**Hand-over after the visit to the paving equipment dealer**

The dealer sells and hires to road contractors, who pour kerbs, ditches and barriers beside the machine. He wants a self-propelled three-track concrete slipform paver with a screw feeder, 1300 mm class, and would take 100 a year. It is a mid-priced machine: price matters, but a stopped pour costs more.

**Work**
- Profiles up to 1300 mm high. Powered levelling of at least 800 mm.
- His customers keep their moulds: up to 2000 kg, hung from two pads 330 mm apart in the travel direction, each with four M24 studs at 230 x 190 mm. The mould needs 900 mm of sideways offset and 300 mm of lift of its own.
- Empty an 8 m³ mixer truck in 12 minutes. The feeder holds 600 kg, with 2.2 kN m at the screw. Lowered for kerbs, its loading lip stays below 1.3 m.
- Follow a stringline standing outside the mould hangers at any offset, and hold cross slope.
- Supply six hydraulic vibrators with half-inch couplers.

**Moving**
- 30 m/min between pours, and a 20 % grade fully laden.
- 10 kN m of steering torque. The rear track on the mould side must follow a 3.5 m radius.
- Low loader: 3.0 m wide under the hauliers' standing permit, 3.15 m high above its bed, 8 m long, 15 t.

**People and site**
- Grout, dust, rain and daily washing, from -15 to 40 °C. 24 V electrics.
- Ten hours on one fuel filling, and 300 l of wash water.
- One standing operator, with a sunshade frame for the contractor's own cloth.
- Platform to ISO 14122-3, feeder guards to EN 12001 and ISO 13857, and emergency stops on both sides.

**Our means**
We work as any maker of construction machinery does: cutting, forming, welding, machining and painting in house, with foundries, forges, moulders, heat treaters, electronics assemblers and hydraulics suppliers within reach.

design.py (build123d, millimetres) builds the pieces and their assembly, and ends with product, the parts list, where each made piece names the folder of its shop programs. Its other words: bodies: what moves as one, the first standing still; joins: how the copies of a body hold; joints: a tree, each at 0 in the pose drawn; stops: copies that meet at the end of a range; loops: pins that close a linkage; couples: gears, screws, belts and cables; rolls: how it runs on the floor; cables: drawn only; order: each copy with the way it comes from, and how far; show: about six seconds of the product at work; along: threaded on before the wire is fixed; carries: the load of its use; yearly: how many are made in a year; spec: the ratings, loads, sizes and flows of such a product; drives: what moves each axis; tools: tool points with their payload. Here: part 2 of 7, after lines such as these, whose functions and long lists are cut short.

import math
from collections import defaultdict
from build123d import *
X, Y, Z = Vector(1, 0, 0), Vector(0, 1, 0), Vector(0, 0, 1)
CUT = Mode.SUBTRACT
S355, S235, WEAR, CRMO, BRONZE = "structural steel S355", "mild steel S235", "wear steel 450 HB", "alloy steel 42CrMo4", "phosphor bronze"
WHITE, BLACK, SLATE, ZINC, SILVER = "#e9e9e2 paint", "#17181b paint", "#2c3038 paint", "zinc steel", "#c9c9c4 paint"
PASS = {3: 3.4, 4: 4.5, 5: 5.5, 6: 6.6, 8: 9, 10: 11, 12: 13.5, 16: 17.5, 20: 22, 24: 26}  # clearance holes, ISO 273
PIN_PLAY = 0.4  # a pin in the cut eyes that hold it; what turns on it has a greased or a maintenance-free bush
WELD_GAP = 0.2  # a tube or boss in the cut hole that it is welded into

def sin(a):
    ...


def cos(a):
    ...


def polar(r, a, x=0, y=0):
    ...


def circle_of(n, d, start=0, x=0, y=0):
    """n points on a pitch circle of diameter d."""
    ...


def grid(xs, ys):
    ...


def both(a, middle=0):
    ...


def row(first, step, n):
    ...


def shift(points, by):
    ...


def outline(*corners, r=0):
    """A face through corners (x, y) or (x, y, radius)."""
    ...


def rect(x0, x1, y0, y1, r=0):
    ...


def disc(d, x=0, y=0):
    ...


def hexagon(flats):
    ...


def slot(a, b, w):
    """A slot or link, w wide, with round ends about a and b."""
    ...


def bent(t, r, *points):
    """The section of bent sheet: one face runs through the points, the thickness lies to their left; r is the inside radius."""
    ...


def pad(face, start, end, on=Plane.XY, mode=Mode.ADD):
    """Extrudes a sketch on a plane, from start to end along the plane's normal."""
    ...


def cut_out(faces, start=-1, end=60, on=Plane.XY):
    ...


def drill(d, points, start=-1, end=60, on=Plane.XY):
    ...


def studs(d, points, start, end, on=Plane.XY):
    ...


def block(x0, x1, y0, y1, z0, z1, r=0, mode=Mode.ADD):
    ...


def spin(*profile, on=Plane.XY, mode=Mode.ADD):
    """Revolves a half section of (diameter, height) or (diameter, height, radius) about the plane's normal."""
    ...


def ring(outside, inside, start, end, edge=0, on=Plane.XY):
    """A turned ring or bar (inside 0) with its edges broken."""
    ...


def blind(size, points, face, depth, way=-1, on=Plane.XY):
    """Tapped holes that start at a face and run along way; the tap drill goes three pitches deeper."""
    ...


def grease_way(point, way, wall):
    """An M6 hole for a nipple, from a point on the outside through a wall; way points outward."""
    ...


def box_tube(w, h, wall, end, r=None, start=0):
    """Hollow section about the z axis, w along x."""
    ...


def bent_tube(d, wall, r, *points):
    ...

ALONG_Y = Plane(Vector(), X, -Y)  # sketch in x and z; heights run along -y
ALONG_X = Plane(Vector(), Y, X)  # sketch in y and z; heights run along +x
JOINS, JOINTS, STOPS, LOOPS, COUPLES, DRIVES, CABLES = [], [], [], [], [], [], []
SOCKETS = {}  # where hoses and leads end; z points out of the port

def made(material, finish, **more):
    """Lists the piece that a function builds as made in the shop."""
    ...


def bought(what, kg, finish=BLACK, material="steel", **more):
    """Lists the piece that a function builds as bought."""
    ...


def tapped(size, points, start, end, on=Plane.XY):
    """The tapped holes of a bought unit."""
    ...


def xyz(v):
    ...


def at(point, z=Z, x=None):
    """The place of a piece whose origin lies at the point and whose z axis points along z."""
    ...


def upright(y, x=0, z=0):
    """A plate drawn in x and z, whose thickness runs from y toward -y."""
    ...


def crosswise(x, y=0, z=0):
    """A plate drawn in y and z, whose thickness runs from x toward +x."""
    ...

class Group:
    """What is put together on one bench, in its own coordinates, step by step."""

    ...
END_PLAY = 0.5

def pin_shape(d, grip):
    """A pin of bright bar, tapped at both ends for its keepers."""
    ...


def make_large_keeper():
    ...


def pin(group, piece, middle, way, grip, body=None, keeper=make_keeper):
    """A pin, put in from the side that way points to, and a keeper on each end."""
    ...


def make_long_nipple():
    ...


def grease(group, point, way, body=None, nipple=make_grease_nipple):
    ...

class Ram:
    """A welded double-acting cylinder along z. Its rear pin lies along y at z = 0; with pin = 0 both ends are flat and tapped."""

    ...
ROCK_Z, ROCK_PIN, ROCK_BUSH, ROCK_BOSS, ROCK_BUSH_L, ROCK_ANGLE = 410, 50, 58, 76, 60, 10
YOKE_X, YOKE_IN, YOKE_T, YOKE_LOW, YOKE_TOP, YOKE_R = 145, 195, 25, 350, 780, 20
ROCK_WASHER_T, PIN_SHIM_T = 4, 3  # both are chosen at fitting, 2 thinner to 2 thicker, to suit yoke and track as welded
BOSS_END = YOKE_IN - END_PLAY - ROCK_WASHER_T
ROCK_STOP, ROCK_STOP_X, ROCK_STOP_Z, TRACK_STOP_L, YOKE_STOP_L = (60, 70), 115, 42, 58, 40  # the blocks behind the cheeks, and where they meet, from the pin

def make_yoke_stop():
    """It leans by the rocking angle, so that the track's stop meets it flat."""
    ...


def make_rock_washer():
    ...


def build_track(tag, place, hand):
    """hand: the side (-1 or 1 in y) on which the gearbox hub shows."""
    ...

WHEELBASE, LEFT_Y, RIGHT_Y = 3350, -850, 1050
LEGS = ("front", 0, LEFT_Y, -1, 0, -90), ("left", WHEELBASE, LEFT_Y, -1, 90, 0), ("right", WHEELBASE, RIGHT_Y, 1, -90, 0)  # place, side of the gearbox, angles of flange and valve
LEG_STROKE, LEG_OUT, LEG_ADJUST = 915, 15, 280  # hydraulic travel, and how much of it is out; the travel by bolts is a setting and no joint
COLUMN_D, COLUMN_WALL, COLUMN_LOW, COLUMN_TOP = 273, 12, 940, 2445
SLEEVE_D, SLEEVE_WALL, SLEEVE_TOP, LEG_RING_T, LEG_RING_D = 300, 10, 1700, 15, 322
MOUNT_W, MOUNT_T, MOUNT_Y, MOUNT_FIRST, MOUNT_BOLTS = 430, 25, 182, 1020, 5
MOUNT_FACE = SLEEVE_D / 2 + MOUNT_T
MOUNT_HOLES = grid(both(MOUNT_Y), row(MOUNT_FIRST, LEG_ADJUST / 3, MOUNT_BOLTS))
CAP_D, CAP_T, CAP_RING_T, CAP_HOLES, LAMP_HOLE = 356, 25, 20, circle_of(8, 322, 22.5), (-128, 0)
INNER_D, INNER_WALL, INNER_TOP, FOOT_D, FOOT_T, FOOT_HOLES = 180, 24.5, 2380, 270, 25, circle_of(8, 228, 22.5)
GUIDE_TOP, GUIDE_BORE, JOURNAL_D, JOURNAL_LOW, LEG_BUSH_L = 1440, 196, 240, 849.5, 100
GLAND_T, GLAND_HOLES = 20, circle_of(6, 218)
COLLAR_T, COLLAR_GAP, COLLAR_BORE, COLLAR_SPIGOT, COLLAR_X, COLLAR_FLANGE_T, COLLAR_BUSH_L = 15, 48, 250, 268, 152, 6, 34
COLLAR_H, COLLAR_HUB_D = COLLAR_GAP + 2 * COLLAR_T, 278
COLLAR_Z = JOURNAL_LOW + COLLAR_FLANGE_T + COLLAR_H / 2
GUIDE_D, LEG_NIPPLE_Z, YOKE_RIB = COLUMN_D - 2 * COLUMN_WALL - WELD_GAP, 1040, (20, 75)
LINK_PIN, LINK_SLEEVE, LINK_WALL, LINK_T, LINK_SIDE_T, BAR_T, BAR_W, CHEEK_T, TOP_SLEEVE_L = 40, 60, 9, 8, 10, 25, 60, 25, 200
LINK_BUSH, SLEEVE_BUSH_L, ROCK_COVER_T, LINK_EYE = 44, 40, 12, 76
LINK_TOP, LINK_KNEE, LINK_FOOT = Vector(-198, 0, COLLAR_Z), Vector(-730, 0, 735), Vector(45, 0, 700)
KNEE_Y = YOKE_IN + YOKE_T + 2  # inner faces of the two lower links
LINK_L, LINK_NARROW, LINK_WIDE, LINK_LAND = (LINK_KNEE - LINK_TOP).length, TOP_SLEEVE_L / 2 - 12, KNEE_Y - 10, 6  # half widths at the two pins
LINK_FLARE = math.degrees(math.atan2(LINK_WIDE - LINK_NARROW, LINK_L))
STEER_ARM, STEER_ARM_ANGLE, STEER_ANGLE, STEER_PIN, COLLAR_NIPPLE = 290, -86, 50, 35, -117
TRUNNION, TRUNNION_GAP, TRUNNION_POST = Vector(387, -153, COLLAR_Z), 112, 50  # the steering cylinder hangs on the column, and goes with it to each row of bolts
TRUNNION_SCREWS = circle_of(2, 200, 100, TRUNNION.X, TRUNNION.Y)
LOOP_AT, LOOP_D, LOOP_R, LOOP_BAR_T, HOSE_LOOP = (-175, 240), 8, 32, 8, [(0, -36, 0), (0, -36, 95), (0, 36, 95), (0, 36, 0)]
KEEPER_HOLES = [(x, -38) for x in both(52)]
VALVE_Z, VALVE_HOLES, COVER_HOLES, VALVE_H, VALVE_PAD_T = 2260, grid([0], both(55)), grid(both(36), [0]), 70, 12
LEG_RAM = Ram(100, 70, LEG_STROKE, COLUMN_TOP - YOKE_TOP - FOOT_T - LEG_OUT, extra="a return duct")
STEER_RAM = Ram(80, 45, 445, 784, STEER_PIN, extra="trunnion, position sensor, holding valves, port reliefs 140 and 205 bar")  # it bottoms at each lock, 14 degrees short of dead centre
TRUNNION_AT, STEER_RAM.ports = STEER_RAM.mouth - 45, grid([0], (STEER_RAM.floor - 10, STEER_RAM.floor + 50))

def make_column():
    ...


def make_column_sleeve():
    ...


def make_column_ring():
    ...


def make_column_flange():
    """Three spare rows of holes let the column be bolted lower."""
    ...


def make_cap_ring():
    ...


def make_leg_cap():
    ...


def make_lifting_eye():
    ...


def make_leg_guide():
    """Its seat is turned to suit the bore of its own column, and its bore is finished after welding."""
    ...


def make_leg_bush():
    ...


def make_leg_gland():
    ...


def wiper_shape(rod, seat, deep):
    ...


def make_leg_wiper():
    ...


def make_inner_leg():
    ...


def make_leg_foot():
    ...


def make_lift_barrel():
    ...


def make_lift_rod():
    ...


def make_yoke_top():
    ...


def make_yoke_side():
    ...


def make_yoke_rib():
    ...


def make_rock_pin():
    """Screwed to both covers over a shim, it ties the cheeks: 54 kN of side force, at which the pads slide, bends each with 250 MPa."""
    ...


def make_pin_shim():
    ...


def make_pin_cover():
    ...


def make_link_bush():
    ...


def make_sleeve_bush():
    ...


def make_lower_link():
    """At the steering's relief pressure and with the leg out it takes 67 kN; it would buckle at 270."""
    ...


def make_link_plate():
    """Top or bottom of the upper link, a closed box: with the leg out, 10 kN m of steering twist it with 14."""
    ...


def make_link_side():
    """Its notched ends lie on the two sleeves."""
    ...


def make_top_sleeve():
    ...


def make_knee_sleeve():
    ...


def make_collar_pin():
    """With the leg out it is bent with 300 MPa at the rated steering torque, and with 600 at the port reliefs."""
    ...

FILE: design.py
@made(CRMO, ZINC)
def make_knee_pin():
    with BuildPart() as p:
        pin_shape(LINK_PIN, 2 * (KNEE_Y + BAR_T))
    return p.part


@made(S355, WHITE)
def make_collar_cheek():
    """Its tongue is welded in between the two collar plates."""
    gap, half, nose, root = COLLAR_GAP / 2, COLLAR_GAP / 2 + COLLAR_T, LINK_TOP.X - 42, -96
    with BuildPart() as p:
        pad(outline((nose, -half, 30), (-COLLAR_X, -half), (-COLLAR_X, -gap), (root, -gap), (root, gap), (-COLLAR_X, gap), (-COLLAR_X, half), (nose, half, 30)), 0, CHEEK_T)
        drill(LINK_PIN + PIN_PLAY, [(LINK_TOP.X, 0)])
    return p.part


def collar_shape(bore):
    pad(outline((-COLLAR_X, -COLLAR_X, 20), (COLLAR_X, -COLLAR_X, COLLAR_X), (COLLAR_X, COLLAR_X, COLLAR_X), (-COLLAR_X, COLLAR_X, 20)), 0, COLLAR_T)
    drill(bore, [(0, 0)])


@made(S355, WHITE)
def make_collar_plate():
    with BuildPart() as p:
        collar_shape(JOURNAL_D + WELD_GAP)
    return p.part


@made(S355, WHITE)
def make_steering_plate():
    a = STEER_ARM_ANGLE
    with BuildPart() as p:
        pad(outline(polar(146, a - 62), (*polar(STEER_ARM + 92, a), 38), polar(146, a + 62)), 0, COLLAR_T)
        collar_shape(COLLAR_SPIGOT + WELD_GAP)
        drill(STEER_PIN + PIN_PLAY, [polar(STEER_ARM, a)])
    return p.part


@made(S355, WHITE)
def make_collar_hub():
    """It runs through both plates, and its bore is finished after welding."""
    half = [(COLLAR_BORE, COLLAR_H / 2 - 1), (COLLAR_BORE + 2, COLLAR_H / 2), (COLLAR_SPIGOT - 2, COLLAR_H / 2), (COLLAR_SPIGOT, COLLAR_H / 2 - 1), (COLLAR_SPIGOT, COLLAR_GAP / 2), (COLLAR_HUB_D, COLLAR_GAP / 2)]
    with BuildPart() as p:
        spin(*half, *[(d, -z) for d, z in half[::-1]])
        grease_way((COLLAR_HUB_D / 2, 0, 0), X, 16)  # into the ring between the two bushes
    return p.part


@made(S355, WHITE)
def make_steering_bracket():
    x, y = TRUNNION.X, TRUNNION.Y
    with BuildPart() as p:
        pad(outline((MOUNT_FACE, 120), (MOUNT_FACE, -MOUNT_W / 2), (x + 70, y - 160, 40), (x + 70, y + 140, 40)), 0, BAR_T)
        drill(LINK_BUSH, [(x, y)])
    return p.part


@made(S355, WHITE)
def make_trunnion_post():
    with BuildPart() as p:
        block(*both(TRUNNION_POST / 2), *both(TRUNNION_POST / 2), 0, TRUNNION_GAP)
        blind(20, [(0, 0)], 0, 36, 1)
    return p.part


@made(S355, WHITE)
def make_trunnion_cap():
    with BuildPart() as p:
        pad(slot(*TRUNNION_SCREWS, LINK_EYE), 0, BAR_T)
        drill(LINK_BUSH, [(TRUNNION.X, TRUNNION.Y)])
        drill(PASS[20], TRUNNION_SCREWS)
    return p.part


@made(S235, WHITE)
def make_loop_bar():
    with BuildPart() as p:
        pad(rect(*both(20, LOOP_AT[0]), TOP_SLEEVE_L / 2 + 2, LOOP_AT[1] + 50, 8), 0, LOOP_BAR_T)
    return p.part


@made(S235, WHITE)
def make_hose_loop():
    with BuildPart() as p:
        bent_tube(LOOP_D, 0, LOOP_R, *HOSE_LOOP)
    return p.part


@made(BRONZE, "bronze")
def make_collar_bush():
    """Two are pressed into the hub, and grease from the gap between them reaches the journal all round. Their flanges take the tilt that the links put into the collar."""
    bore, seat, flange, t, long = JOURNAL_D + 0.3, COLLAR_BORE + 0.1, 286, COLLAR_FLANGE_T, COLLAR_BUSH_L  # the press takes 0.1 of the play
    with BuildPart() as p:
        spin((bore + 2, -t), (flange - 1, -t), (flange, 0.5 - t), (flange, 0), (seat, 0), (seat, long - 1), (seat - 2, long), (bore + 2, long), (bore, long - 1), (bore, 1 - t))
    return p.part


@made(S355, WHITE)
def make_valve_pad():
    with BuildPart() as p:
        pad(rect(*both(30), *both(80), 8), 0, VALVE_PAD_T)
        drill(8, VALVE_HOLES)
    return p.part


@bought("dual load-holding valve, 60 l/min, 350 bar", 4.5, ZINC, threads=tapped(8, COVER_HOLES, VALVE_H, VALVE_H - 20))
def make_holding_valve():
    with BuildPart() as p:
        block(*both(55), *both(75), 0, VALVE_H, 4)
        drill(PASS[8], VALVE_HOLES, 0, VALVE_H)
        drill(16, VALVE_HOLES, VALVE_H - 20, VALVE_H)
        drill(8, COVER_HOLES, VALVE_H - 20, VALVE_H)
    return p.part


@made(S235, WHITE)
def make_valve_cover():
    t, w, deep = 2, 125, VALVE_H + VALVE_PAD_T + 66
    with BuildPart() as p:
        pad(bent(t, 8, (w, -deep), (w, t), (-w, t), (-w, -deep)), -150, 250, ALONG_Y)
        drill(PASS[8], COVER_HOLES)
    return p.part


@bought("LED work lamp 24 V 48 W with switch, on a bracket", 0.9, "#d8dadc plastic", "aluminium")
def make_work_lamp():
    with BuildPart() as p:
        block(-90, 16, *both(18), 0, 5)
        block(-90, -85, *both(18), 5, 60)
        pad(rect(*both(85), 40, 155, 14), -140, -90, ALONG_X)
        drill(22, grid(row(-60, 30, 5), row(67, 30, 3)), -140, -137, ALONG_X)
        drill(PASS[10], [(0, 0)], 0, 5)
    return p.part


def build_leg(tag, x, y, hand, mount, cover, steered):
    """mount, cover: the angles in plan toward which these look. The scissor links of a fixed leg point rearward."""
    place, collar, lift, rock = Pos(x, y, 0), "steering" if steered else "frame", f"{tag} lift", f"{tag} rock"
    upper, lower, links = f"{tag} upper link", [f"{tag} lower link {k}" for k in "AB"], Rot(0, 0, 0 if steered else 180)
    g, flange, box = Group(f"{tag} leg", place), Rot(0, 0, mount), Rot(0, 0, cover)
    out, side = Vector(*polar(1, mount)), Vector(*polar(1, cover))
    column = g.put(make_column, box * Pos(0, 0, COLUMN_LOW))
    guide = g.put(make_leg_guide, box * Pos(0, 0, JOURNAL_LOW), -Z, 700, weld=column)
    rings = [g.put(make_column_ring, flange * Pos(0, 0, COLUMN_LOW), -Z, weld=column)]
    sleeve = g.put(make_column_sleeve, box * Pos(0, 0, COLUMN_LOW + LEG_RING_T), Z, 1600, weld=rings[0])
    rings.append(g.put(make_column_ring, flange * Pos(0, 0, SLEEVE_TOP), Z, 900, weld=[column, sleeve]))
    plate = g.put(make_column_flange, flange * crosswise(SLEEVE_D / 2, 0, COLUMN_LOW), out, weld=[sleeve, *rings])
    if steered:
        bracket = g.put(make_steering_bracket, Pos(0, 0, COLLAR_Z + TRUNNION_GAP / 2), out, weld=plate)
        g.put(make_trunnion_post, [Pos(*p, COLLAR_Z - TRUNNION_GAP / 2) for p in TRUNNION_SCREWS], -Z, weld=bracket)
    g.put(make_cap_ring, Pos(0, 0, COLUMN_TOP - CAP_RING_T), weld=column)
    seat = box * crosswise(COLUMN_D / 2, 0, VALVE_Z)
    g.put(make_valve_pad, seat, side, weld=column)

    ring_group = Group(f"{tag} collar", place * links, collar) if steered else g
    turn = Location() if steered else links
    hub = ring_group.put(make_collar_hub, Rot(0, 0, COLLAR_NIPPLE) * Pos(0, 0, COLLAR_Z)) if steered else guide
    plates = [ring_group.put(make_steering_plate if steered else make_collar_plate, turn * Pos(0, 0, COLLAR_Z + s * (COLLAR_GAP + COLLAR_T) / 2 - COLLAR_T / 2), s * Z if steered else -Z, weld=hub) for s in (1, -1)]
    forks = ring_group.put(make_collar_cheek, [turn * upright(cy + CHEEK_T / 2, 0, COLLAR_Z) for cy in both(TOP_SLEEVE_L / 2 + END_PLAY + CHEEK_T / 2)], -X if steered else X, weld=plates)
    g.put(make_leg_bush, Pos(0, 0, JOURNAL_LOW), -Z, 150, press=guide)
    g.put(make_leg_bush, Pos(0, 0, GUIDE_TOP - LEG_BUSH_L), Z, 1200, press=guide)
    grease(g, side * (GUIDE_D / 2) + Z * LEG_NIPPLE_Z, side, nipple=make_long_nipple)
    if steered:
        shelf = COLLAR_Z + COLLAR_GAP / 2 + COLLAR_T
        ring_group.put(make_hose_loop, Pos(*LOOP_AT, shelf + LOOP_BAR_T), weld=ring_group.put(make_loop_bar, Pos(0, 0, shelf), weld=forks[1]))
        for s in (-1, 1):
            ring_group.put(make_collar_bush, at((0, 0, COLLAR_Z + s * COLLAR_H / 2), -s * Z), s * Z, 60, press=hub)
        grease(ring_group, (*polar(COLLAR_HUB_D / 2, COLLAR_NIPPLE), COLLAR_Z), Vector(*polar(1, COLLAR_NIPPLE)))
        g.put(make_link_bush, Pos(TRUNNION + Z * (TRUNNION_GAP / 2)), Z, 60, press=bracket)
        g.take(ring_group, -Z, 300)
    gland = Group(f"{tag} gland", place)
    gland.put(make_leg_gland, box * Pos(0, 0, JOURNAL_LOW - GLAND_T))
    gland.put(make_leg_wiper, Pos(0, 0, JOURNAL_LOW - 10))
    g.take(gland, -Z, 200)
    g.screws(10, 35, box * at((0, 0, JOURNAL_LOW - GLAND_T), -Z), GLAND_HOLES)

    inner = Group(f"{tag} inner leg", place, lift)
    foot = inner.put(make_leg_foot, Pos(0, 0, YOKE_TOP))
    inner.put(make_inner_leg, Pos(0, 0, YOKE_TOP + FOOT_T), weld=foot)
    barrel = inner.put(make_lift_barrel, at((0, 0, COLUMN_TOP), -Z), Z, 1700, "frame")
    rod = inner.put(make_lift_rod, at((0, 0, YOKE_TOP + FOOT_T), -Z), along_with=True)
    inner.screws(12, 40, at((0, 0, YOKE_TOP), -Z), LEG_RAM.holes)
    g.take(inner, -Z, 1700)
    cap = Group(f"{tag} cap", place)
    lid = cap.put(make_leg_cap, Rot(0, 0, cover + 90) * Pos(0, 0, COLUMN_TOP))
    cap.put(make_lifting_eye, Rot(0, 0, cover + 90) * upright(10, 0, COLUMN_TOP + CAP_T), weld=lid)
    g.take(cap, Z, 200)
    g.screws(12, 45, Pos(0, 0, COLUMN_TOP + CAP_T), CAP_HOLES + LEG_RAM.holes)
    g.put(make_holding_valve, seat * Pos(0, 0, VALVE_PAD_T), side)
    g.screws(8, 60, seat * Pos(0, 0, VALVE_PAD_T + VALVE_H - 20), VALVE_HOLES, "ISO4762")
    g.put(make_valve_cover, seat * Pos(0, 0, VALVE_PAD_T + VALVE_H), side)
    g.screws(8, 16, seat * Pos(0, 0, VALVE_PAD_T + VALVE_H + 2), COVER_HOLES)

    yoke = Group(f"{tag} yoke", place * links, lift)
    top = yoke.put(make_yoke_top, Pos(0, 0, YOKE_TOP - YOKE_T))
    cheeks = yoke.put(make_yoke_side, [upright(cy + YOKE_T / 2, 0, ROCK_Z) for cy in both(YOKE_IN + YOKE_T / 2)], -Z, weld=top)
    yoke.put(make_yoke_rib, [crosswise(cx - YOKE_RIB[0] / 2, 0, YOKE_TOP - YOKE_T) for cx in both(YOKE_X - YOKE_RIB[0] / 2)], -Z, weld=[top, *cheeks])
    buffers, square = [], Group("yoke stops", place, lift)
    square.steps = yoke.steps
    for s, cheek in zip((-1, 1), cheeks if steered else cheeks[::-1]):
        leaning = [Pos(0, 0, ROCK_Z) * Rot(0, -k * ROCK_ANGLE, 0) * at((k * ROCK_STOP_X, s * YOKE_IN, ROCK_STOP_Z + ROCK_STOP[1] / 2), -s * Y) for k in (-1, 1)]
        buffers.append(square.put(make_yoke_stop, leaning, -Z, weld=cheek))
    g.take(yoke, -Z, 200)
    g.screws(16, 50, at((0, 0, YOKE_TOP - YOKE_T), -Z), FOOT_HOLES, body=lift)

    scissor = Group("scissor", place * links)
    scissor.steps = g.steps
    arm, slope = Group(f"{tag} upper link", place * links, upper), (LINK_KNEE - LINK_TOP).normalized()
    up = Y.cross(slope)
    skin = lambda s: at(LINK_TOP + up * (s * (LINK_SLEEVE + LINK_T) / 2), up, slope)
    web = arm.put(make_link_plate, skin(-1))
    walls = [arm.put(make_top_sleeve, at(LINK_TOP, Y), up, weld=web), arm.put(make_knee_sleeve, at(LINK_KNEE, Y), up, weld=web)]
    for s in (-1, 1):
        along, middle = slope * cos(LINK_FLARE) + Y * (s * sin(LINK_FLARE)), (LINK_TOP + LINK_KNEE) / 2 + Y * (s * ((LINK_NARROW + LINK_WIDE - LINK_SIDE_T) / 2 - LINK_LAND))
        walls.append(arm.put(make_link_side, at(middle, along.cross(up), along), Y * s, 200, weld=[web, *walls[:2]]))
    arm.put(make_link_plate, skin(1), up, weld=walls)
    for tube, middle, half in ((walls[0], LINK_TOP, TOP_SLEEVE_L / 2), (walls[1], LINK_KNEE, KNEE_Y - END_PLAY)):
        for s in (-1, 1):
            arm.put(make_sleeve_bush, at(middle + Y * (s * half), -s * Y), s * Y, 60, press=tube)
    scissor.take(arm, -X, 300)
    pin(scissor, make_collar_pin, LINK_TOP, -Y, TOP_SLEEVE_L + 2 * (END_PLAY + CHEEK_T), collar)
    for s, bar in zip((-1, 1), lower):
        link = Group(bar, place * links, bar)
        eyes = link.put(make_lower_link, at(LINK_FOOT + s * KNEE_Y * Y, s * Y, LINK_KNEE - LINK_FOOT))
        link.put(make_link_bush, [at(end + s * KNEE_Y * Y, s * Y) for end in (LINK_FOOT, LINK_KNEE)], s * Y, 50, press=eyes)
        scissor.take(link, s * Y, 100)
    pin(scissor, make_knee_pin, LINK_FOOT, Y, 2 * (KNEE_Y + BAR_T), lift)
    pin(scissor, make_knee_pin, LINK_KNEE, Y, 2 * (KNEE_Y + BAR_T), upper)

    track, stops = build_track(tag, place, hand)
    g.take(track, -Z, 500)
    g.put(make_rock_washer, [at((0, s * BOSS_END, ROCK_Z), s * Y) for s in (-1, 1)], X, 1000, rock)
    g.put(make_rock_pin, at((0, 0, ROCK_Z), Y), hand * Y, 480, lift)
    for s in (-1, 1):
        face = at((0, s * (YOKE_IN + YOKE_T), ROCK_Z), s * Y, -s * X)
        g.put(make_pin_shim, face * Pos(0, 0, -PIN_SHIM_T), s * Y, 50, lift)
        g.put(make_pin_cover, face, s * Y, 50, lift)
        g.screws(10, 30, face * Pos(0, 0, ROCK_COVER_T), KEEPER_HOLES, body=lift)
        g.screws(16, 35, face * Pos(0, 0, ROCK_COVER_T), [(0, 0)], body=lift)

    if steered:
        g.joint("steering", "hinge", "frame", (0, 0, COLLAR_Z), Z, both(STEER_ANGLE))
    raised = {"left lift": LEG_STROKE - LEG_OUT}  # on a flat floor a track can rock only while two of the three hang clear
    if tag == "left":
        g.joint(rock, "hinge", rock, (0, 0, ROCK_Z), -Y, both(ROCK_ANGLE), lift, holds_by="load", after=raised)
        g.joint(lift, "slide", lift, (0, 0, YOKE_TOP), Z, (-LEG_OUT, LEG_STROKE - LEG_OUT), collar)
    else:
        g.joint(lift, "slide", collar, (0, 0, YOKE_TOP), -Z, (-LEG_OUT, LEG_STROKE - LEG_OUT))
        g.joint(rock, "hinge", lift, (0, 0, ROCK_Z), Y, both(ROCK_ANGLE), holds_by="load", after=raised)
    scissor.joint(upper, "hinge", collar, LINK_TOP, Y)
    for s, bar in zip((-1, 1), lower):
        scissor.joint(bar, "hinge", lift, LINK_FOOT + s * (KNEE_Y + BAR_T / 2) * Y, Y)
        scissor.loop(upper, bar, LINK_KNEE + s * (KNEE_Y + BAR_T / 2) * Y, Y)
    STOPS.extend({"joint": rock, "at": a, "between": [stop, buffer]} for a, stop, buffer in zip(both(ROCK_ANGLE)[::-1], stops, buffers[0]))
    DRIVES.append({"joint": lift, "by": [barrel, rod], "rated": 100000, "peak": 155000, "speed": 30, "brake": True})  # the left leg carries 90 kN with the mould fully out
    return g


def fit_lamps(g):
    for (tag, x, y, _, _, cover), aim in zip(LEGS, (0, 45)):
        stand = Pos((Pos(x, y, COLUMN_TOP + CAP_T) * Rot(0, 0, cover + 90) * Pos(*LAMP_HOLE)).position) * Rot(0, 0, aim)
        g.put(make_work_lamp, stand)
        g.path(Z * 60, X * -600, Z * 1500)
        g.screws(10, 25, stand * Pos(0, 0, 5), [(0, 0)])
        SOCKETS[f"{tag} lamp"] = stand * at((-90, 50, 95), X)


# ---------------------------------------------------------------- main frame

FRAME_LOW, RAIL_W, RAIL_TALL, RAIL_WALL, DECK_T = 1125, 200, 250, 25, 25  # members under the deck
RAIL_Z, RAIL_TOP, DECK = FRAME_LOW + RAIL_TALL / 2, FRAME_LOW + RAIL_TALL, FRAME_LOW + RAIL_TALL + DECK_T
FRAME_FRONT, FRAME_REAR, FRAME_LEFT, FRAME_RIGHT, FRAME_CORNER = 1250, 4200, -950, 750, 470
NOTCH_X, NOTCH_Y = 3080, LEFT_Y + MOUNT_FACE + MOUNT_T  # where the left rear leg stands
CROSS_XS, TIE_XS = (2340, WHEELBASE, 3800), (1850, 2340, NOTCH_X - DECK_T)
PAD_LOW, PAD_TOP, ARM_FRONT, ARM_IN, ARM_T = 980, 1440, MOUNT_FACE + MOUNT_T, -750, DECK_T
WINDOW, ARM_PLATE, ARM_PLATE_Z = (480, 800, FRAME_LOW + 2 * ARM_T, DECK - 2 * ARM_T), (920, 1630), (1058, 1474)
MANIFOLD_AT, MANIFOLD_HOLES, AUGER_HOSE_X = (660, 1265), grid(both(100), both(62)), 1175
COUPLER_HOSES, COUPLER_HOLE = grid(both(38, MANIFOLD_AT[0]), [-870]), 40  # through the window's sill
SENSOR_BASE_X, SENSOR_BASE_HOLES = 1160, grid(both(42), (1095, 1385))
SWIVEL, SOCKET_D, SWIVEL_D, SEAT_T, THRUST_T, TABLE_D = Vector(710, -600), 160, 120, 20, 5, 310
WASHER_PIN, WASHER_PIN_OUT, WASHER_PINS = 8, 3, grid(both(115), [0])  # two pins keep the thrust washer in place
SWING, SWING_RANGE = 62, (-34, 13)  # the feeder's angle in plan, and how far it swings: in to 28 for transport, out to 75
SWING_ANCHOR, ANCHOR_W, ANCHOR_LOW = Vector(1210, -400, 1060), 110, 1005  # the swing cylinder and its lever
RAIL_STOP, RAIL_LUG_X = (1860, RAIL_Z), 2000  # the stop button on the mould side, in the open between the folded sensor arm and the mould posts
HITCH_Y, HITCH_W, HITCH_LOW = 60, 110, 730
LUG_T, LUG_REACH, LUG_W, RAM_PIN, RAM_EYE = 20, 62, 80, STEER_PIN, 46
CABINET_BOLTS, END_PLATE_L, CABINET_GAP = grid((4250, 4390), (1205, 1305)), 240, 5  # the rear body slides on with this gap at each side
OUTRIGGER_AT, OUTRIGGER_HOLES = (-815, RAIL_Z), grid(both(70), both(70))  # the rear sensor column's base, on the front of the rear member
GUIDE_XS, SLIDE_TUBE, SLIDE_WALL, BEAM_W, STRIP_T, STRIP_L, STRIP_SHIM, STRIP_HOLES = (2500, 2900), 200, 10, 150, 12, 1000, 2.5, (250, 550, 750, 950)
STRIP_NIPPLE = 650  # from the mouth
BAND_L, BAND_H, BAND_T, BAND_HOLES, GUIDE_R = 150, 150, 10, grid([0], (40, 110)), 18  # round each guide's mouth; its legs end under the frame
SLIDE_Z, SHIFT, HEAD_Y = FRAME_LOW - SLIDE_TUBE / 2, 1000, -1075
SHIFT_RAM = Ram(80, 50, SHIFT, 1300, RAM_PIN)

# what stands on the deck
ENGINE, ENGINE_FEET, BELL_FEET = Vector(2130, 100, DECK), grid(both(270), both(290)), grid(both(68), [0])
RADIATOR, RADIATOR_FEET = Vector(1470, 60, DECK), grid(both(105), both(220))
VALVE_BLOCKS, VALVE_FEET = [Vector(x, -420, DECK) for x in (1680, 2100, 2590)], grid(both(175), both(55))
SUCTION, SUCTION_FEET = Vector(2680, 570, DECK), grid([0], both(108))
SLOPE_SENSOR, SENSOR_FEET = Vector(2200, 560, DECK), grid(both(50), [0])
OUTPUTS, OUTPUT_FEET = Vector(2430, 590, DECK), grid(both(68), both(38))
SPEED_VALVE, SPEED_FEET = Vector(2345, -420, DECK), grid([0], both(48))
COUPLERS, COUPLER_FEET = Vector(2935, -690, DECK), grid(both(128), [0])
OIL_FEET = grid((2870, 3230), [-115]) + grid((2870, 3100), [-624])
HOOD_FEET = [(x, -626) for x in (1400, 2050, 2700)] + [(x, 737) for x in (1850, 2500, 3150)] + [(1266, y) for y in (-450, 150)]
PLATFORM_FEET, PLATFORM_HOLES = grid((3400, 3620, 4160), (-560, 520)), grid([-60], both(25))
DECK_HOLES = {12: OIL_FEET + [(p.X + x, p.Y + y) for p, feet in [*[(ENGINE + Vector(*f), BELL_FEET) for f in ENGINE_FEET], (RADIATOR, RADIATOR_FEET), (SUCTION, SUCTION_FEET), (COUPLERS, COUPLER_FEET), *[(v, VALVE_FEET) for v in VALVE_BLOCKS], *[(Vector(*f), PLATFORM_HOLES) for f in PLATFORM_FEET]] for x, y in feet],
              8: HOOD_FEET + [(p.X + x, p.Y + y) for p, feet in ((SLOPE_SENSOR, SENSOR_FEET), (OUTPUTS, OUTPUT_FEET), (SPEED_VALVE, SPEED_FEET)) for x, y in feet]}
DECK_OPENINGS = [(1530, 2235, -338, -252), (2445, 2740, -338, -252), (3020, 3240, -75, 25)]  # for hoses and cables
DECK_OPENINGS += [(1700, 2220, -110, 310), (2500, 2960, -60, 300)]  # the cooling air leaves downward, and the sump plug is reached from below


def mitre(z, angle, way):
    """Cuts the end of a bar along z: the cut passes through the axis at z and leans by angle along x; way is -1 for the start."""
    lean = 300 * math.tan(math.radians(angle))
    pad(outline((-300, z - lean), (300, z + lean), (300, z + way * 900), (-300, z + way * 900)), -300, 300, ALONG_Y, CUT)


def rail_shape(long, start=0, end=0):
    """A frame member whose centre line is long; x lies level."""
    over = RAIL_W * bool(start or end)
    box_tube(RAIL_W, RAIL_TALL, RAIL_WALL, long + over, start=-over)
    if over:
        mitre(0, start, -1)
        mitre(long, end, 1)


def member(a, b):
    """The place of a level bar that runs from a to b in plan."""
    way = Vector(*b) - Vector(*a)
    return at((*a, RAIL_Z), way, Z.cross(way))


KNEE_BACK = RAIL_W / 2 * math.tan(math.radians(22.5))
FRONT_LINE = (FRAME_FRONT + RAIL_W / 2, FRAME_LEFT + RAIL_W), (FRAME_FRONT + RAIL_W / 2, FRAME_RIGHT - FRAME_CORNER - KNEE_BACK)
RIGHT_LINE = (FRAME_FRONT + FRAME_CORNER + KNEE_BACK, FRAME_RIGHT - RAIL_W / 2), (FRAME_REAR, FRAME_RIGHT - RAIL_W / 2)
REAR_MEMBER_Y = FRAME_LEFT + CABINET_GAP + ARM_T


@made(S355, WHITE)
def make_front_member():
    with BuildPart() as p:
        rail_shape(math.dist(*FRONT_LINE), 0, 22.5)
    return p.part


@made(S355, WHITE)
def make_corner_member():
    with BuildPart() as p:
        rail_shape(math.dist(FRONT_LINE[1], RIGHT_LINE[0]), -22.5, 22.5)
    return p.part


@made(S355, WHITE)
def make_right_rail():
    with BuildPart() as p:
        rail_shape(math.dist(*RIGHT_LINE), -22.5, 0)
    return p.part


@made(S355, WHITE)
def make_left_rail():
    with BuildPart() as p:
        rail_shape(FRAME_REAR - FRAME_FRONT - RAIL_W)
    return p.part


@made(S355, WHITE)
def make_outer_rail():
    with BuildPart() as p:
        rail_shape(NOTCH_X - FRAME_FRONT)
        drill(6, [(y, RAIL_STOP[0] - FRAME_FRONT) for _, y in STOP_HOLES], -RAIL_W, 0, ALONG_X)
    return p.part


@made(S355, WHITE)
def make_cross_member():
    with BuildPart() as p:
        rail_shape(FRAME_RIGHT - NOTCH_Y - 2 * RAIL_W)
    return p.part


@made(S355, WHITE)
def make_rail_tie():
    with BuildPart() as p:
        pad(rect(FRAME_LEFT + RAIL_W, NOTCH_Y, FRAME_LOW, RAIL_TOP), 0, ARM_T)
    return p.part


@made(S355, WHITE)
def make_rear_member():
    with BuildPart() as p:
        rail_shape(FRAME_RIGHT - FRAME_LEFT - 2 * (ARM_T + CABINET_GAP))
        drill(12, [(z - RAIL_Z, y - REAR_MEMBER_Y) for y, z in shift(OUTRIGGER_HOLES, OUTRIGGER_AT)], 0, RAIL_W, ALONG_X)
    return p.part


@made(S355, WHITE)
def make_rail_cap():
    with BuildPart() as p:
        pad(rect(*both(RAIL_W / 2), *both(RAIL_TALL / 2), 1.5 * RAIL_WALL), 0, 8)
    return p.part


@made(S355, WHITE)
def make_rear_end_plate():
    with BuildPart() as p:
        pad(rect(0, END_PLATE_L, *both(RAIL_TALL / 2), 6), 0, ARM_T)
        drill(16, [(x - FRAME_REAR, z - RAIL_Z) for x, z in CABINET_BOLTS])
    return p.part


@made(S355, WHITE)
def make_deck():
    with BuildPart() as p:
        pad(outline((FRAME_FRONT, FRAME_LEFT), (NOTCH_X, FRAME_LEFT), (NOTCH_X, NOTCH_Y), (FRAME_REAR, NOTCH_Y), (FRAME_REAR, FRAME_RIGHT), (FRAME_FRONT + FRAME_CORNER, FRAME_RIGHT), (FRAME_FRONT, FRAME_RIGHT - FRAME_CORNER)), 0, DECK_T)
        cut_out([rect(*way, 20) for way in DECK_OPENINGS])
        for size, points in DECK_HOLES.items():
            drill(size, points)
    return p.part


@made(S355, WHITE)
def make_leg_pad():
    with BuildPart() as p:
        pad(rect(*both(MOUNT_W / 2), 0, PAD_TOP - PAD_LOW, 15), 0, MOUNT_T)
        drill(20, [(y, z - PAD_LOW) for y, z in MOUNT_HOLES])
    return p.part


@made(S355, WHITE)
def make_leg_rib():
    out = RIGHT_Y - MOUNT_FACE - MOUNT_T - FRAME_RIGHT
    with BuildPart() as p:
        pad(outline((-400, 0), (400, 0), (400, 20), (MOUNT_W / 2 - 10, out), (10 - MOUNT_W / 2, out), (-400, 20)), 0, ARM_T)
    return p.part


@made(S355, WHITE)
def make_lashing_eye():
    with BuildPart() as p:
        pad(outline((0, -62), (135, -62, 55), (135, 30, 55), (0, 190)), 0, ARM_T)
        drill(44, [(72, 0)])
    return p.part


def chord_shape():
    pad(rect(0, FRAME_FRONT - ARM_FRONT, 0, ARM_IN - FRAME_LEFT), 0, ARM_T)
    cut_out([rect(*both(45, AUGER_HOSE_X - ARM_FRONT), 55, 135, 38)])


@made(S355, WHITE)
def make_arm_chord():
    with BuildPart() as p:
        chord_shape()
        drill(COUPLER_HOLE, shift(COUPLER_HOSES, (-ARM_FRONT, -FRAME_LEFT)))
    return p.part


@made(S355, WHITE)
def make_arm_top_chord():
    with BuildPart() as p:
        chord_shape()
    return p.part


@made(S355, WHITE)
def make_arm_diaphragm():
    """Closes the box at each end of the window, and hands its torque to the doubled chords."""
    with BuildPart() as p:
        pad(rect(FRAME_LEFT + ARM_T, ARM_IN - ARM_T, FRAME_LOW + ARM_T, DECK - ARM_T), 0, ARM_T)
    return p.part


@made(S355, WHITE)
def make_window_sill():
    """Doubles a chord along the window; under the top chord its holes take plug welds."""
    with BuildPart() as p:
        pad(rect(*WINDOW[:2], FRAME_LEFT + ARM_T, ARM_IN - ARM_T), 0, ARM_T)
        drill(COUPLER_HOLE, COUPLER_HOSES)
    return p.part


@made(S355, WHITE)
def make_arm_outer_web():
    with BuildPart() as p:
        pad(rect(ARM_FRONT, FRAME_FRONT, FRAME_LOW + ARM_T, DECK - ARM_T), 0, ARM_T)
        cut_out([rect(*WINDOW, 30)])
    return p.part


@made(S355, WHITE)
def make_arm_inner_web():
    with BuildPart() as p:
        pad(rect(ARM_FRONT, FRAME_FRONT, FRAME_LOW + ARM_T, DECK - ARM_T), 0, ARM_T)
        drill(10, [(MANIFOLD_AT[0] + x, MANIFOLD_AT[1] + z) for x, z in MANIFOLD_HOLES])
    return p.part

@made(S355, WHITE)
def make_arm_plate():
    with BuildPart() as p:
        pad(rect(*ARM_PLATE, *ARM_PLATE_Z, 22), 0, ARM_T)
        cut_out([rect(ARM_PLATE[0] + 100, ARM_PLATE[1] + 40, *WINDOW[2:], 18)])
        drill(22, grid((965, 1340, 1460, 1580), (1100, 1432)))
        drill(12, [(SENSOR_BASE_X + x, z) for x, z in SENSOR_BASE_HOLES])
    return p.part


@made(S355, WHITE)
def make_swivel_bracket():
    back, front = ARM_IN - SWIVEL.Y, FRAME_FRONT - SWIVEL.X
    with BuildPart() as p:
        pad(outline((-118, back), (front, back), (front, 150), (-118, 110, 110)), 0, ARM_T)
        drill(SOCKET_D + WELD_GAP, [(0, 0)])
    return p.part


@made(S355, WHITE)
def make_swivel_socket():
    with BuildPart() as p:
        ring(SOCKET_D, SWIVEL_D + 12, 0, DECK - FRAME_LOW, 1)
        grease_way((SOCKET_D / 2, 0, RAIL_Z - FRAME_LOW), X, 18)  # between the bushes; the grease rises to the thrust washer
    return p.part


@made(BRONZE, "bronze")
def make_swivel_bush():
    with BuildPart() as p:
        ring(SWIVEL_D + 12.1, SWIVEL_D + 0.3, 0, 70, 1)
    return p.part


@made(S355, WHITE)
def make_swivel_seat():
    with BuildPart() as p:
        pad(disc(TABLE_D), 0, SEAT_T)
        drill(SWIVEL_D + 20, [(0, 0)])
        drill(WASHER_PIN, WASHER_PINS)
    return p.part


@bought("slotted spring pin ISO 8752 8 x 20, heavy duty", 0.005, "blackened steel", "spring steel")
def make_washer_pin():
    with BuildPart() as p:
        ring(WASHER_PIN + 0.05, 5, -20, 0, 0.5)
    return p.part


@made(S355, WHITE)
def make_rail_lug():
    with BuildPart() as p:
        pad(outline((0, 0), (0, -90, 30), (120, -90, 30), (120, 0)), 0, ARM_T)
        drill(36, [(60, -48)])
    return p.part


@made(S355, WHITE)
def make_hitch_post():
    with BuildPart() as p:
        box_tube(HITCH_W, HITCH_W, 10, RAIL_TOP - HITCH_LOW)
    return p.part


@made(S355, WHITE)
def make_hitch_jaw():
    half = HITCH_W / 2
    with BuildPart() as p:
        pad(outline((-half, -half), (-half, half), (-half - 170, half, 50), (-half - 170, -half, 50)), 0, ARM_T)
        drill(36, [(-half - 115, 0)])
    return p.part


@made(S355, WHITE)
def make_hitch_gusset():
    with BuildPart() as p:
        pad(outline((0, 0), (0, -330), (25, -330), (RAIL_W, -25), (RAIL_W, 0)), 0, ARM_T)
    return p.part


@made(S355, WHITE)
def make_swing_anchor():
    with BuildPart() as p:
        box_tube(ANCHOR_W, ANCHOR_W, 10, FRAME_LOW - ANCHOR_LOW, 10)
    return p.part


@made(S355, SLATE)
def make_clevis_lug():
    half = LUG_W / 2
    with BuildPart() as p:
        pad(outline((-half, -LUG_REACH), (half, -LUG_REACH), (half, half, half), (-half, half, half)), *both(LUG_T / 2))
        drill(RAM_PIN + PIN_PLAY, [(0, 0)], -20)
    return p.part


@made(CRMO, ZINC)
def make_ram_pin():
    with BuildPart() as p:
        pin_shape(RAM_PIN, RAM_EYE + 2 * LUG_T)
    return p.part


@made(CRMO, ZINC)
def make_steering_pin():
    with BuildPart() as p:
        pin_shape(STEER_PIN, COLLAR_GAP + 2 * COLLAR_T)
    return p.part


def clevis(group, point, axis, away, base, body=None):
    """Two lugs welded on base, for a pin along axis; away points from the base to the pin."""
    return group.put(make_clevis_lug, [at(Vector(point) + axis * s, axis, away.cross(axis)) for s in both((RAM_EYE + LUG_T) / 2)], away, 150, body, weld=base)


def ram_pin(group, point, axis, body=None):
    return pin(group, make_ram_pin, point, axis, RAM_EYE + 2 * LUG_T, body, make_large_keeper)


def ram_places(g, name, ram, rear, front, ports):
    """The places of barrel and rod between two pins; ports: the side on which the oil ports lie."""
    barrel = at(rear, front - rear, ports)
    SOCKETS[name] = [g.place * barrel * at((ram.tube / 2 + 10, *port), X) for port in ram.ports]
    return barrel, at(front, front - rear, ports)


@STEER_RAM.barrel()
def make_steering_barrel():
    ram, half = STEER_RAM, TRUNNION_GAP / 2 - END_PLAY
    with BuildPart() as p:
        ram.tube_shape()
        studs(26, ram.ports, ram.bore / 2 + 2, ram.tube / 2 + 10, ALONG_X)
        pad(Face(rect(*both(half), *both(half), 20).outer_wire(), [disc(ram.bore + 4).outer_wire()]), *both(22, TRUNNION_AT))
        for s in (-1, 1):
            studs(LINK_PIN, [(0, TRUNNION_AT)], s * (half - 1), s * (half + BAR_T), ALONG_Y)
    return p.part


@STEER_RAM.plunger()
def make_steering_rod():
    with BuildPart() as p:
        STEER_RAM.rod_shape()
    return p.part


def band_holes():
    """Through both sides and the bottom; a guide's y axis points down."""
    drill(PASS[10], BAND_HOLES, *both(SLIDE_TUBE), ALONG_X)
    drill(PASS[10], BAND_HOLES, -SLIDE_TUBE, 0, ALONG_Y)


@made(S355, WHITE)
def make_guide_band():
    """It keeps the mouth from spreading under the beam."""
    half = SLIDE_TUBE / 2
    with BuildPart() as p:
        pad(bent(BAND_T, GUIDE_R, (-half, half - BAND_H), (-half, half), (half, half), (half, half - BAND_H)), 0, BAND_L)
        band_holes()
    return p.part


@made(S355, WHITE)
def make_slide_guide():
    with BuildPart() as p:
        box_tube(SLIDE_TUBE, SLIDE_TUBE, SLIDE_WALL, FRAME_RIGHT - FRAME_LEFT, GUIDE_R)
        drill(PASS[10], grid([0], STRIP_HOLES), *both(SLIDE_TUBE), ALONG_X)
        drill(PASS[10], grid([0], STRIP_HOLES), *both(SLIDE_TUBE), ALONG_Y)
        band_holes()
        for a in row(0, 90, 4):
            grease_way((*polar(SLIDE_TUBE / 2, a), STRIP_NIPPLE), Vector(*polar(1, a)), SLIDE_WALL + 1)
    return p.part


@made(BRONZE, "bronze")
def make_wear_strip():
    """The tips of its screws stay under the face by 2 more than the shim is thick."""
    with BuildPart() as p:
        block(*both(STRIP_T / 2), *both(40), 0, STRIP_L)
        drill(10, BAND_HOLES + grid([0], STRIP_HOLES), *both(STRIP_T), ALONG_X)
        drill(7, [(0, STRIP_NIPPLE)], *both(STRIP_T), ALONG_X)
    return p.part


@made("galvanised steel DX51D", "galvanised steel")
def make_strip_shim():
    """Its thickness is chosen at fitting, from none to 5, for 0.5 of play: that takes up the sections' tolerance and the beams' spacing."""
    with BuildPart() as p:
        pad(rect(*both(40), 0, STRIP_L, 4), 0, STRIP_SHIM)
        drill(PASS[10], BAND_HOLES + grid([0], STRIP_HOLES))
        drill(7, [(0, STRIP_NIPPLE)])
    return p.part


@made(S355, WHITE)
def make_shift_anchor():
    with BuildPart() as p:
        pad(rect(GUIDE_XS[0] + SLIDE_TUBE / 2, GUIDE_XS[1] - SLIDE_TUBE / 2, *both(80)), 0, MOUNT_T)
    return p.part


STEER_TIP = Vector(*polar(STEER_ARM, STEER_ARM_ANGLE, 0, LEFT_Y), COLLAR_Z)
SHIFT_ROD_PIN = Vector(sum(GUIDE_XS) / 2, HEAD_Y + LUG_REACH, SLIDE_Z)
SHIFT_REAR_PIN = SHIFT_ROD_PIN + Y * SHIFT_RAM.closed


def build_frame(g):
    left, outer = NOTCH_Y + RAIL_W / 2, FRAME_LEFT + RAIL_W / 2
    front = g.put(make_front_member, member(*FRONT_LINE))
    corner = g.put(make_corner_member, member(FRONT_LINE[1], RIGHT_LINE[0]), weld=front)
    right = g.put(make_right_rail, member(*RIGHT_LINE), weld=corner)
    inner = g.put(make_left_rail, member((FRAME_FRONT + RAIL_W, left), (FRAME_REAR, left)), weld=front)
    side = g.put(make_outer_rail, member((FRAME_FRONT, outer), (NOTCH_X, outer)), weld=front)
    g.put(make_cross_member, [member((x, NOTCH_Y + RAIL_W), (x, 0)) for x in CROSS_XS], weld=[inner, right])
    g.put(make_rail_tie, [crosswise(x) for x in TIE_XS], weld=[inner, side])
    rear = g.put(make_rear_member, member((FRAME_REAR + RAIL_W / 2, REAR_MEMBER_Y), (FRAME_REAR + RAIL_W / 2, 0)), weld=[inner, right])
    g.put(make_rear_end_plate, [upright(y, FRAME_REAR, RAIL_Z) for y in (REAR_MEMBER_Y, FRAME_RIGHT - CABINET_GAP)], weld=rear)
    g.put(make_rail_cap, crosswise(NOTCH_X, outer, RAIL_Z), weld=side)
    deck = g.put(make_deck, Pos(0, 0, RAIL_TOP), weld=[front, corner, right, inner, side])

    g.put(make_leg_pad, upright(NOTCH_Y, WHEELBASE, PAD_LOW), -Y, weld=inner)
    ribs = g.put(make_leg_rib, [Pos(WHEELBASE, FRAME_RIGHT, z) for z in row(FRAME_LOW + 30, 55, 4)], Y, weld=right)
    right_pad = g.put(make_leg_pad, upright(RIGHT_Y - MOUNT_FACE, WHEELBASE, PAD_LOW), Y, weld=ribs)
    g.put(make_lashing_eye, upright(RIGHT_Y - MOUNT_FACE - 3, WHEELBASE + MOUNT_W / 2, FRAME_LOW + 50), X, weld=right_pad)

    low = g.put(make_arm_chord, Pos(ARM_FRONT, FRAME_LEFT, FRAME_LOW), -X, weld=side)
    webs = [g.put(make_arm_inner_web, upright(ARM_IN), weld=[low, side])]
    jambs = g.put(make_arm_diaphragm, [crosswise(x) for x in (WINDOW[0] - ARM_T, WINDOW[1])], weld=[low, *webs])
    top = g.put(make_arm_top_chord, Pos(ARM_FRONT, FRAME_LEFT, RAIL_TOP), weld=[*webs, *jambs, deck])
    sills = [g.put(make_window_sill, Pos(0, 0, z), -Y, weld=[chord, *webs, *jambs]) for z, chord in ((WINDOW[2] - ARM_T, low), (WINDOW[3], top))]
    webs.insert(0, g.put(make_arm_outer_web, upright(FRAME_LEFT + ARM_T), -Y, weld=[low, top, side, *jambs, *sills]))
    front_pad = g.put(make_leg_pad, crosswise(MOUNT_FACE, LEFT_Y, PAD_LOW), -X, weld=[low, top, *webs])
    g.put(make_lashing_eye, upright(FRAME_LEFT - 40, ARM_FRONT, FRAME_LOW + 50), -Y, weld=front_pad)
    g.put(make_arm_plate, upright(FRAME_LEFT), -Y, weld=[side, webs[0]])
    brackets = [g.put(make_swivel_bracket, Pos(SWIVEL + Z * FRAME_LOW), -Z, weld=low), g.put(make_swivel_bracket, Pos(SWIVEL + Z * RAIL_TOP), weld=[top, deck])]
    socket = g.put(make_swivel_socket, Pos(SWIVEL + Z * FRAME_LOW) * Rot(0, 0, 90), weld=brackets)
    seat = g.put(make_swivel_seat, Pos(SWIVEL + Z * DECK), weld=brackets[1])
    g.put(make_rail_lug, crosswise(RAIL_LUG_X, FRAME_LEFT + 40, FRAME_LOW), -Z, weld=side)

    hitch = Pos(FRAME_FRONT - HITCH_W / 2, HITCH_Y, HITCH_LOW)
    post = g.put(make_hitch_post, hitch, -X, weld=front)
    g.put(make_hitch_jaw, [hitch * Pos(0, 0, z) for z in (0, 110)], -X, weld=post)
    g.put(make_hitch_gusset, upright(HITCH_Y + ARM_T / 2, FRAME_FRONT, FRAME_LOW), -Z, weld=[post, front])
    anchor = g.put(make_swing_anchor, Pos(SWING_ANCHOR.X + LUG_REACH + ANCHOR_W / 2, SWING_ANCHOR.Y, ANCHOR_LOW), -Z, weld=front)
    clevis(g, SWING_ANCHOR, Z, -X, anchor)

    tubes = []
    for tag, x in zip(("front", "rear"), GUIDE_XS):
        guide = Group(f"{tag} guide", at((x, FRAME_LEFT, SLIDE_Z), Y))
        tubes.append(guide.put(make_slide_guide, Location(), weld=[side, inner, right]))
        guide.put(make_guide_band, Location(), Y, weld=tubes[-1])
        for a in row(0, 90, 4):
            wall = Rot(0, 0, a) * crosswise(SLIDE_TUBE / 2)
            guide.put(make_strip_shim, wall * Pos(0, 0, -SLIDE_WALL - STRIP_SHIM), -Z, 1100)
            guide.put(make_wear_strip, Rot(0, 0, a) * Pos(SLIDE_TUBE / 2 - SLIDE_WALL - STRIP_SHIM - STRIP_T / 2, 0, 0), -Z, 1100)
            guide.screws(10, 20, wall, grid([0], STRIP_HOLES))
            if a < 270:  # the rail lies on the top
                guide.screws(10, 30, wall * Pos(0, 0, BAND_T), BAND_HOLES)
            grease(guide, (*polar(SLIDE_TUBE / 2, a), STRIP_NIPPLE), Vector(*polar(1, a)))
        g.take(guide, -Z, 400)
    plate = g.put(make_shift_anchor, upright(SHIFT_REAR_PIN.Y + LUG_REACH + MOUNT_T, 0, SLIDE_Z), -Z, weld=tubes)
    clevis(g, SHIFT_REAR_PIN, Z, -Y, plate)
    g.put(make_swivel_bush, Pos(SWIVEL + Z * FRAME_LOW), -Z, 120, press=socket)
    g.put(make_swivel_bush, Pos(SWIVEL + Z * (DECK - 70)), Z, 120, press=socket)
    g.put(make_washer_pin, [Pos(SWIVEL + Vector(*p, DECK + SEAT_T + WASHER_PIN_OUT)) for p in WASHER_PINS], Z, 40, press=seat)
    grease(g, SWIVEL + Vector(0, SOCKET_D / 2, RAIL_Z), Y)


def fit_legs(g):
    for tag, x, y, hand, mount, cover in LEGS:
        out = -Vector(*polar(1, mount))
        g.take(build_leg(tag, x, y, hand, mount, cover, tag == "front"), out)
        g.screws(20, 45, at(Vector(x, y) - out * (SLEEVE_D / 2), out, Z.cross(out)), MOUNT_HOLES)
    pivot, low = TRUNNION + Y * LEFT_Y, COLLAR_Z - TRUNNION_GAP / 2 - BAR_T
    line = (STEER_TIP - pivot).normalized()
    rear, front = ram_places(g, "steering", STEER_RAM, pivot - line * TRUNNION_AT, STEER_TIP, line.cross(Z))
    barrel = g.put(make_steering_barrel, rear, -Z, 400, "steering barrel")
    rod = g.put(make_steering_rod, front, body="steering rod", along_with=True)
    g.path(Z * -150, X * 150, Y * -700)
    g.steps[-1]["turn"] = {"at": xyz(pivot), "axis": [0, 0, 1], "angle": 18}  # up into its bush, then the eye swings in between the plates
    cap = Group("trunnion cap", Pos(0, LEFT_Y, low))
    cap.put(make_link_bush, Pos(TRUNNION.X, TRUNNION.Y), press=cap.put(make_trunnion_cap, Location()))
    g.take(cap, -Z, 60)
    g.screws(20, 55, at((0, LEFT_Y, low), -Z), [(x, -y) for x, y in TRUNNION_SCREWS])
    pin(g, make_steering_pin, STEER_TIP, Z, COLLAR_GAP + 2 * COLLAR_T, "steering", make_large_keeper)
    link_ram(g, "steering", STEER_RAM, "frame", "steering", pivot, STEER_TIP, Z, TRUNNION_AT)
    DRIVES.append({"joint": "steering", "by": [barrel, rod], "rated": 10000, "peak": 20000, "speed": 10, "brake": True})  # the port reliefs hold it to 70 kN each way, on a lever of 184 to 290
    STOPS.extend({"joint": "steering", "at": a, "between": [rod, barrel]} for a in both(STEER_ANGLE))


def link_ram(g, name, ram, on, pushes, rear, front, axis, trunnion=0, eye="hinge"):
    """The joints of a cylinder that swings on its rear pin, or on a trunnion so far along it, and turns a lever."""
    out = (front - rear).length + trunnion - ram.closed
    g.joint(f"{name} barrel", eye, on, rear, axis)
    g.joint(f"{name} rod", "slide", f"{name} barrel", front, (front - rear).normalized(), (-out, ram.stroke - out))
    g.loop(f"{name} rod", pushes, front, axis)


# ---------------------------------------------------------------- mould carrier

BEAM_L, HEAD_T, HEAD_X, HEAD_Z = 1950, 25, (2410, 3060), (775, 1305)
POST_XS, POST_Y, POST_D, POST_WALL, POST_LOW, POST_TOP, POST_PLATE_T = (2590, 2920), -1230, 194, 10, 755, 1840, 25
POST_SLEEVE_D, POST_SLEEVE_WALL, ADJUSTER, ADJUSTER_L, SHIELD_L = 219, 10, polar(146, -72), 1000, 240
RAM_D, RAM_WALL, RAM_TOP, MOULD_FOOT_Z, MOULD_FOOT_T, MOULD_STROKE = 160, 24.5, 1700, 660, 25, 360
POST_BORE, POST_PORT_Z, SOLE_T, MOULD_STUDS = POST_D - 2 * POST_WALL + 0.8, POST_TOP - 24, 10, grid(both(115), both(95))  # for the mould's M24 studs
RAM_BUSH_T, RAM_BUSH_HOLES, RAM_RING_T, RAM_RING_HOLES = 10, circle_of(4, 216, 45), 30, circle_of(4, RAM_D - RAM_WALL)
RAM_NOSE, RAM_WIPER, GREASE_ROOM = (198, 32), (174, 10), (165, 12)  # diameter and depth: the nose under the bush's flange holds one behind the other
RAM_NIPPLE, POST_NIPPLE_Z = Vector(-1, 0), 1640  # the lower nipple feeds the bush, the upper the ring, and stays above the sleeve
MOULD_RAM = Ram(80, 45, MOULD_STROKE, POST_TOP - MOULD_FOOT_Z - MOULD_FOOT_T, extra="holding valves and position sensor")  # the controller keeps the two in step
POST_PORTS, PORT_FACE, ADAPTOR_L, POST_SOCKET = grid(both(17), [POST_TOP - POST_PORT_Z]), 52, 72, (0, 25)  # below the cylinder's base
CLAMP_ANGLE, CLAMP_ZS = -115, (60, 370)  # two screws in each sleeve press the post into its rings


@made(S355, SLATE)
def make_slide_beam():
    with BuildPart() as p:
        box_tube(BEAM_W, BEAM_W, 16, BEAM_L)
    return p.part


@made(S355, SLATE)
def make_head_plate():
    with BuildPart() as p:
        pad(rect(*HEAD_X, *HEAD_Z, 25), 0, HEAD_T)
    return p.part


def post_ring_shape(bore, back):
    r, (x, y) = POST_SLEEVE_D / 2 + 16, ADJUSTER
    pad(outline((-r, back), (-r, -r, r), (r, -r, r), (r, back)), 0, POST_PLATE_T)
    pad(slot((x / 2, y / 2), ADJUSTER, 80), 0, POST_PLATE_T)
    drill(bore, [(0, 0)])
    drill(PASS[20], [ADJUSTER])


@made(S355, SLATE)
def make_sleeve_ring():
    with BuildPart() as p:
        post_ring_shape(POST_D + 1, HEAD_Y - HEAD_T - POST_Y)
    return p.part


@made(S355, SLATE)
def make_post_flange():
    with BuildPart() as p:
        post_ring_shape(POST_D + WELD_GAP, POST_D / 2 + 24)
        drill(8, RAM_BUSH_HOLES)
    return p.part


@made(S355, SLATE)
def make_post_sleeve():
    with BuildPart() as p:
        ring(POST_SLEEVE_D, POST_SLEEVE_D - 2 * POST_SLEEVE_WALL, 0, HEAD_Z[1] - HEAD_Z[0] - 2 * POST_PLATE_T - 50)
        drill(16, grid([0], CLAMP_ZS), 0, POST_SLEEVE_D, ALONG_X)
    return p.part


@made(S355, SLATE)
def make_post_tube():
    """Cold-drawn tube; its bore is ground for the ram's guides."""
    with BuildPart() as p:
        ring(POST_D, POST_BORE, 0, POST_TOP - POST_LOW)
        drill(22, [(x, POST_PORT_Z - POST_LOW) for x, _ in POST_PORTS], -POST_D, 0, ALONG_Y)
        grease_way(RAM_NIPPLE * (POST_D / 2) + Z * (POST_NIPPLE_Z - POST_LOW), RAM_NIPPLE, 12)
    return p.part


@made(S355, SLATE)
def make_post_cap():
    with BuildPart() as p:
        pad(disc(POST_D), 0, POST_PLATE_T)
        drill(18, [POST_SOCKET])
        drill(PASS[12], MOULD_RAM.holes)
    return p.part


@made(S355, SLATE)
def make_post_eye():
    with BuildPart() as p:
        pad(outline((-70, 0), (70, 0), (0, 185, 38)), 0, 15)
        drill(44, [(0, 66)])
    return p.part


@made(S235, SLATE)
def make_post_shield():
    """Covers the two hoses at the back of a post."""
    with BuildPart() as p:
        pad(bent(3, 6, (60, 0), (60, 120), (-60, 120), (-60, 0)), 0, SHIELD_L)
        cut_out([slot(*[(x, SHIELD_L - z) for x, z in POST_PORTS], 32)], -130, -100, ALONG_Y)  # for a socket spanner
    return p.part


@bought("long straight adaptor M16 x 1.5 to 24 degree cone 10L, with sealing ring", 0.14, ZINC, threads=[{"male": True, "d": 16, "pitch": 1.5, "from": [0, 0, -10], "to": [0, 0, 0]}])
def make_port_adaptor():
    """It reaches through the post's wall, so that its hexagon and the hose's nut stand outside."""
    with BuildPart() as p:
        spin((0, -10), (16, -10), (16, 0), (20, 0), (20, ADAPTOR_L - 22), (16, ADAPTOR_L - 22), (16, ADAPTOR_L), (0, ADAPTOR_L))
        pad(hexagon(19), ADAPTOR_L - 22, ADAPTOR_L - 12)
        drill(8, [(0, 0)], -10, ADAPTOR_L)
    return p.part


@made(S355, "chrome")
def make_mould_ram():
    long = RAM_TOP - MOULD_FOOT_Z - MOULD_FOOT_T
    with BuildPart() as p:
        ring(RAM_D, RAM_D - 2 * RAM_WALL, 0, long)
        blind(8, RAM_RING_HOLES, long, 14)
    return p.part


@made(BRONZE, "bronze")
def make_ram_bush():
    """The ram passes the wiper, then a ring of grease, then the bearing."""
    bore, fit, flange, long = RAM_D + 0.3, POST_BORE - 0.3, 240, 90
    (nose, out), (seat, deep), (room, wide) = RAM_NOSE, RAM_WIPER, GREASE_ROOM
    with BuildPart() as p:
        spin((seat + 2, -out), (nose - 2, -out), (nose, 1 - out), (nose, -RAM_BUSH_T), (flange - 2, -RAM_BUSH_T), (flange, 1 - RAM_BUSH_T), (flange, 0), (fit, 0), (fit, long - 1), (fit - 2, long),
             (bore + 2, long), (bore, long - 1), (bore, deep + wide + 2 - out), (room, deep + wide - out), (room, deep - out), (seat, deep - out), (seat, 1 - out))
        drill(PASS[8], RAM_BUSH_HOLES, -RAM_BUSH_T)
        grease_way(RAM_NIPPLE * (nose / 2) + Z * (deep + wide / 2 - out), RAM_NIPPLE, 19)
    return p.part


@bought("rod wiper 160 x 174 x 10 in a steel case", 0.09, "black rubber", "rubber NBR")
def make_ram_wiper():
    with BuildPart() as p:
        wiper_shape(RAM_D, *RAM_WIPER)
    return p.part


@made(BRONZE, "bronze")
def make_ram_ring():
    """Guides the ram's top in the post."""
    with BuildPart() as p:
        ring(POST_BORE - 0.5, RAM_D - 2 * RAM_WALL, 0, RAM_RING_T, 1)
        drill(PASS[8], RAM_RING_HOLES)
    return p.part


@made(S355, SLATE)
def make_mould_foot():
    with BuildPart() as p:
        pad(rect(*both(155), *both(135), 20), 0, MOULD_FOOT_T)
        drill(PASS[12], MOULD_RAM.holes)
        drill(PASS[24], MOULD_STUDS)
    return p.part


@made(S355, SLATE)
def make_mould_sole():
    """The face for the mould; the heads of the rod's screws lie in its hole."""
    with BuildPart() as p:
        pad(rect(*both(146), *both(126), 14), 0, SOLE_T)
        drill(100, [(0, 0)])
        drill(PASS[24], MOULD_STUDS)
    return p.part


def make_adjuster():
    with BuildPart() as p:
        ring(20, 0, -ADJUSTER_L, 0)
    return p.part
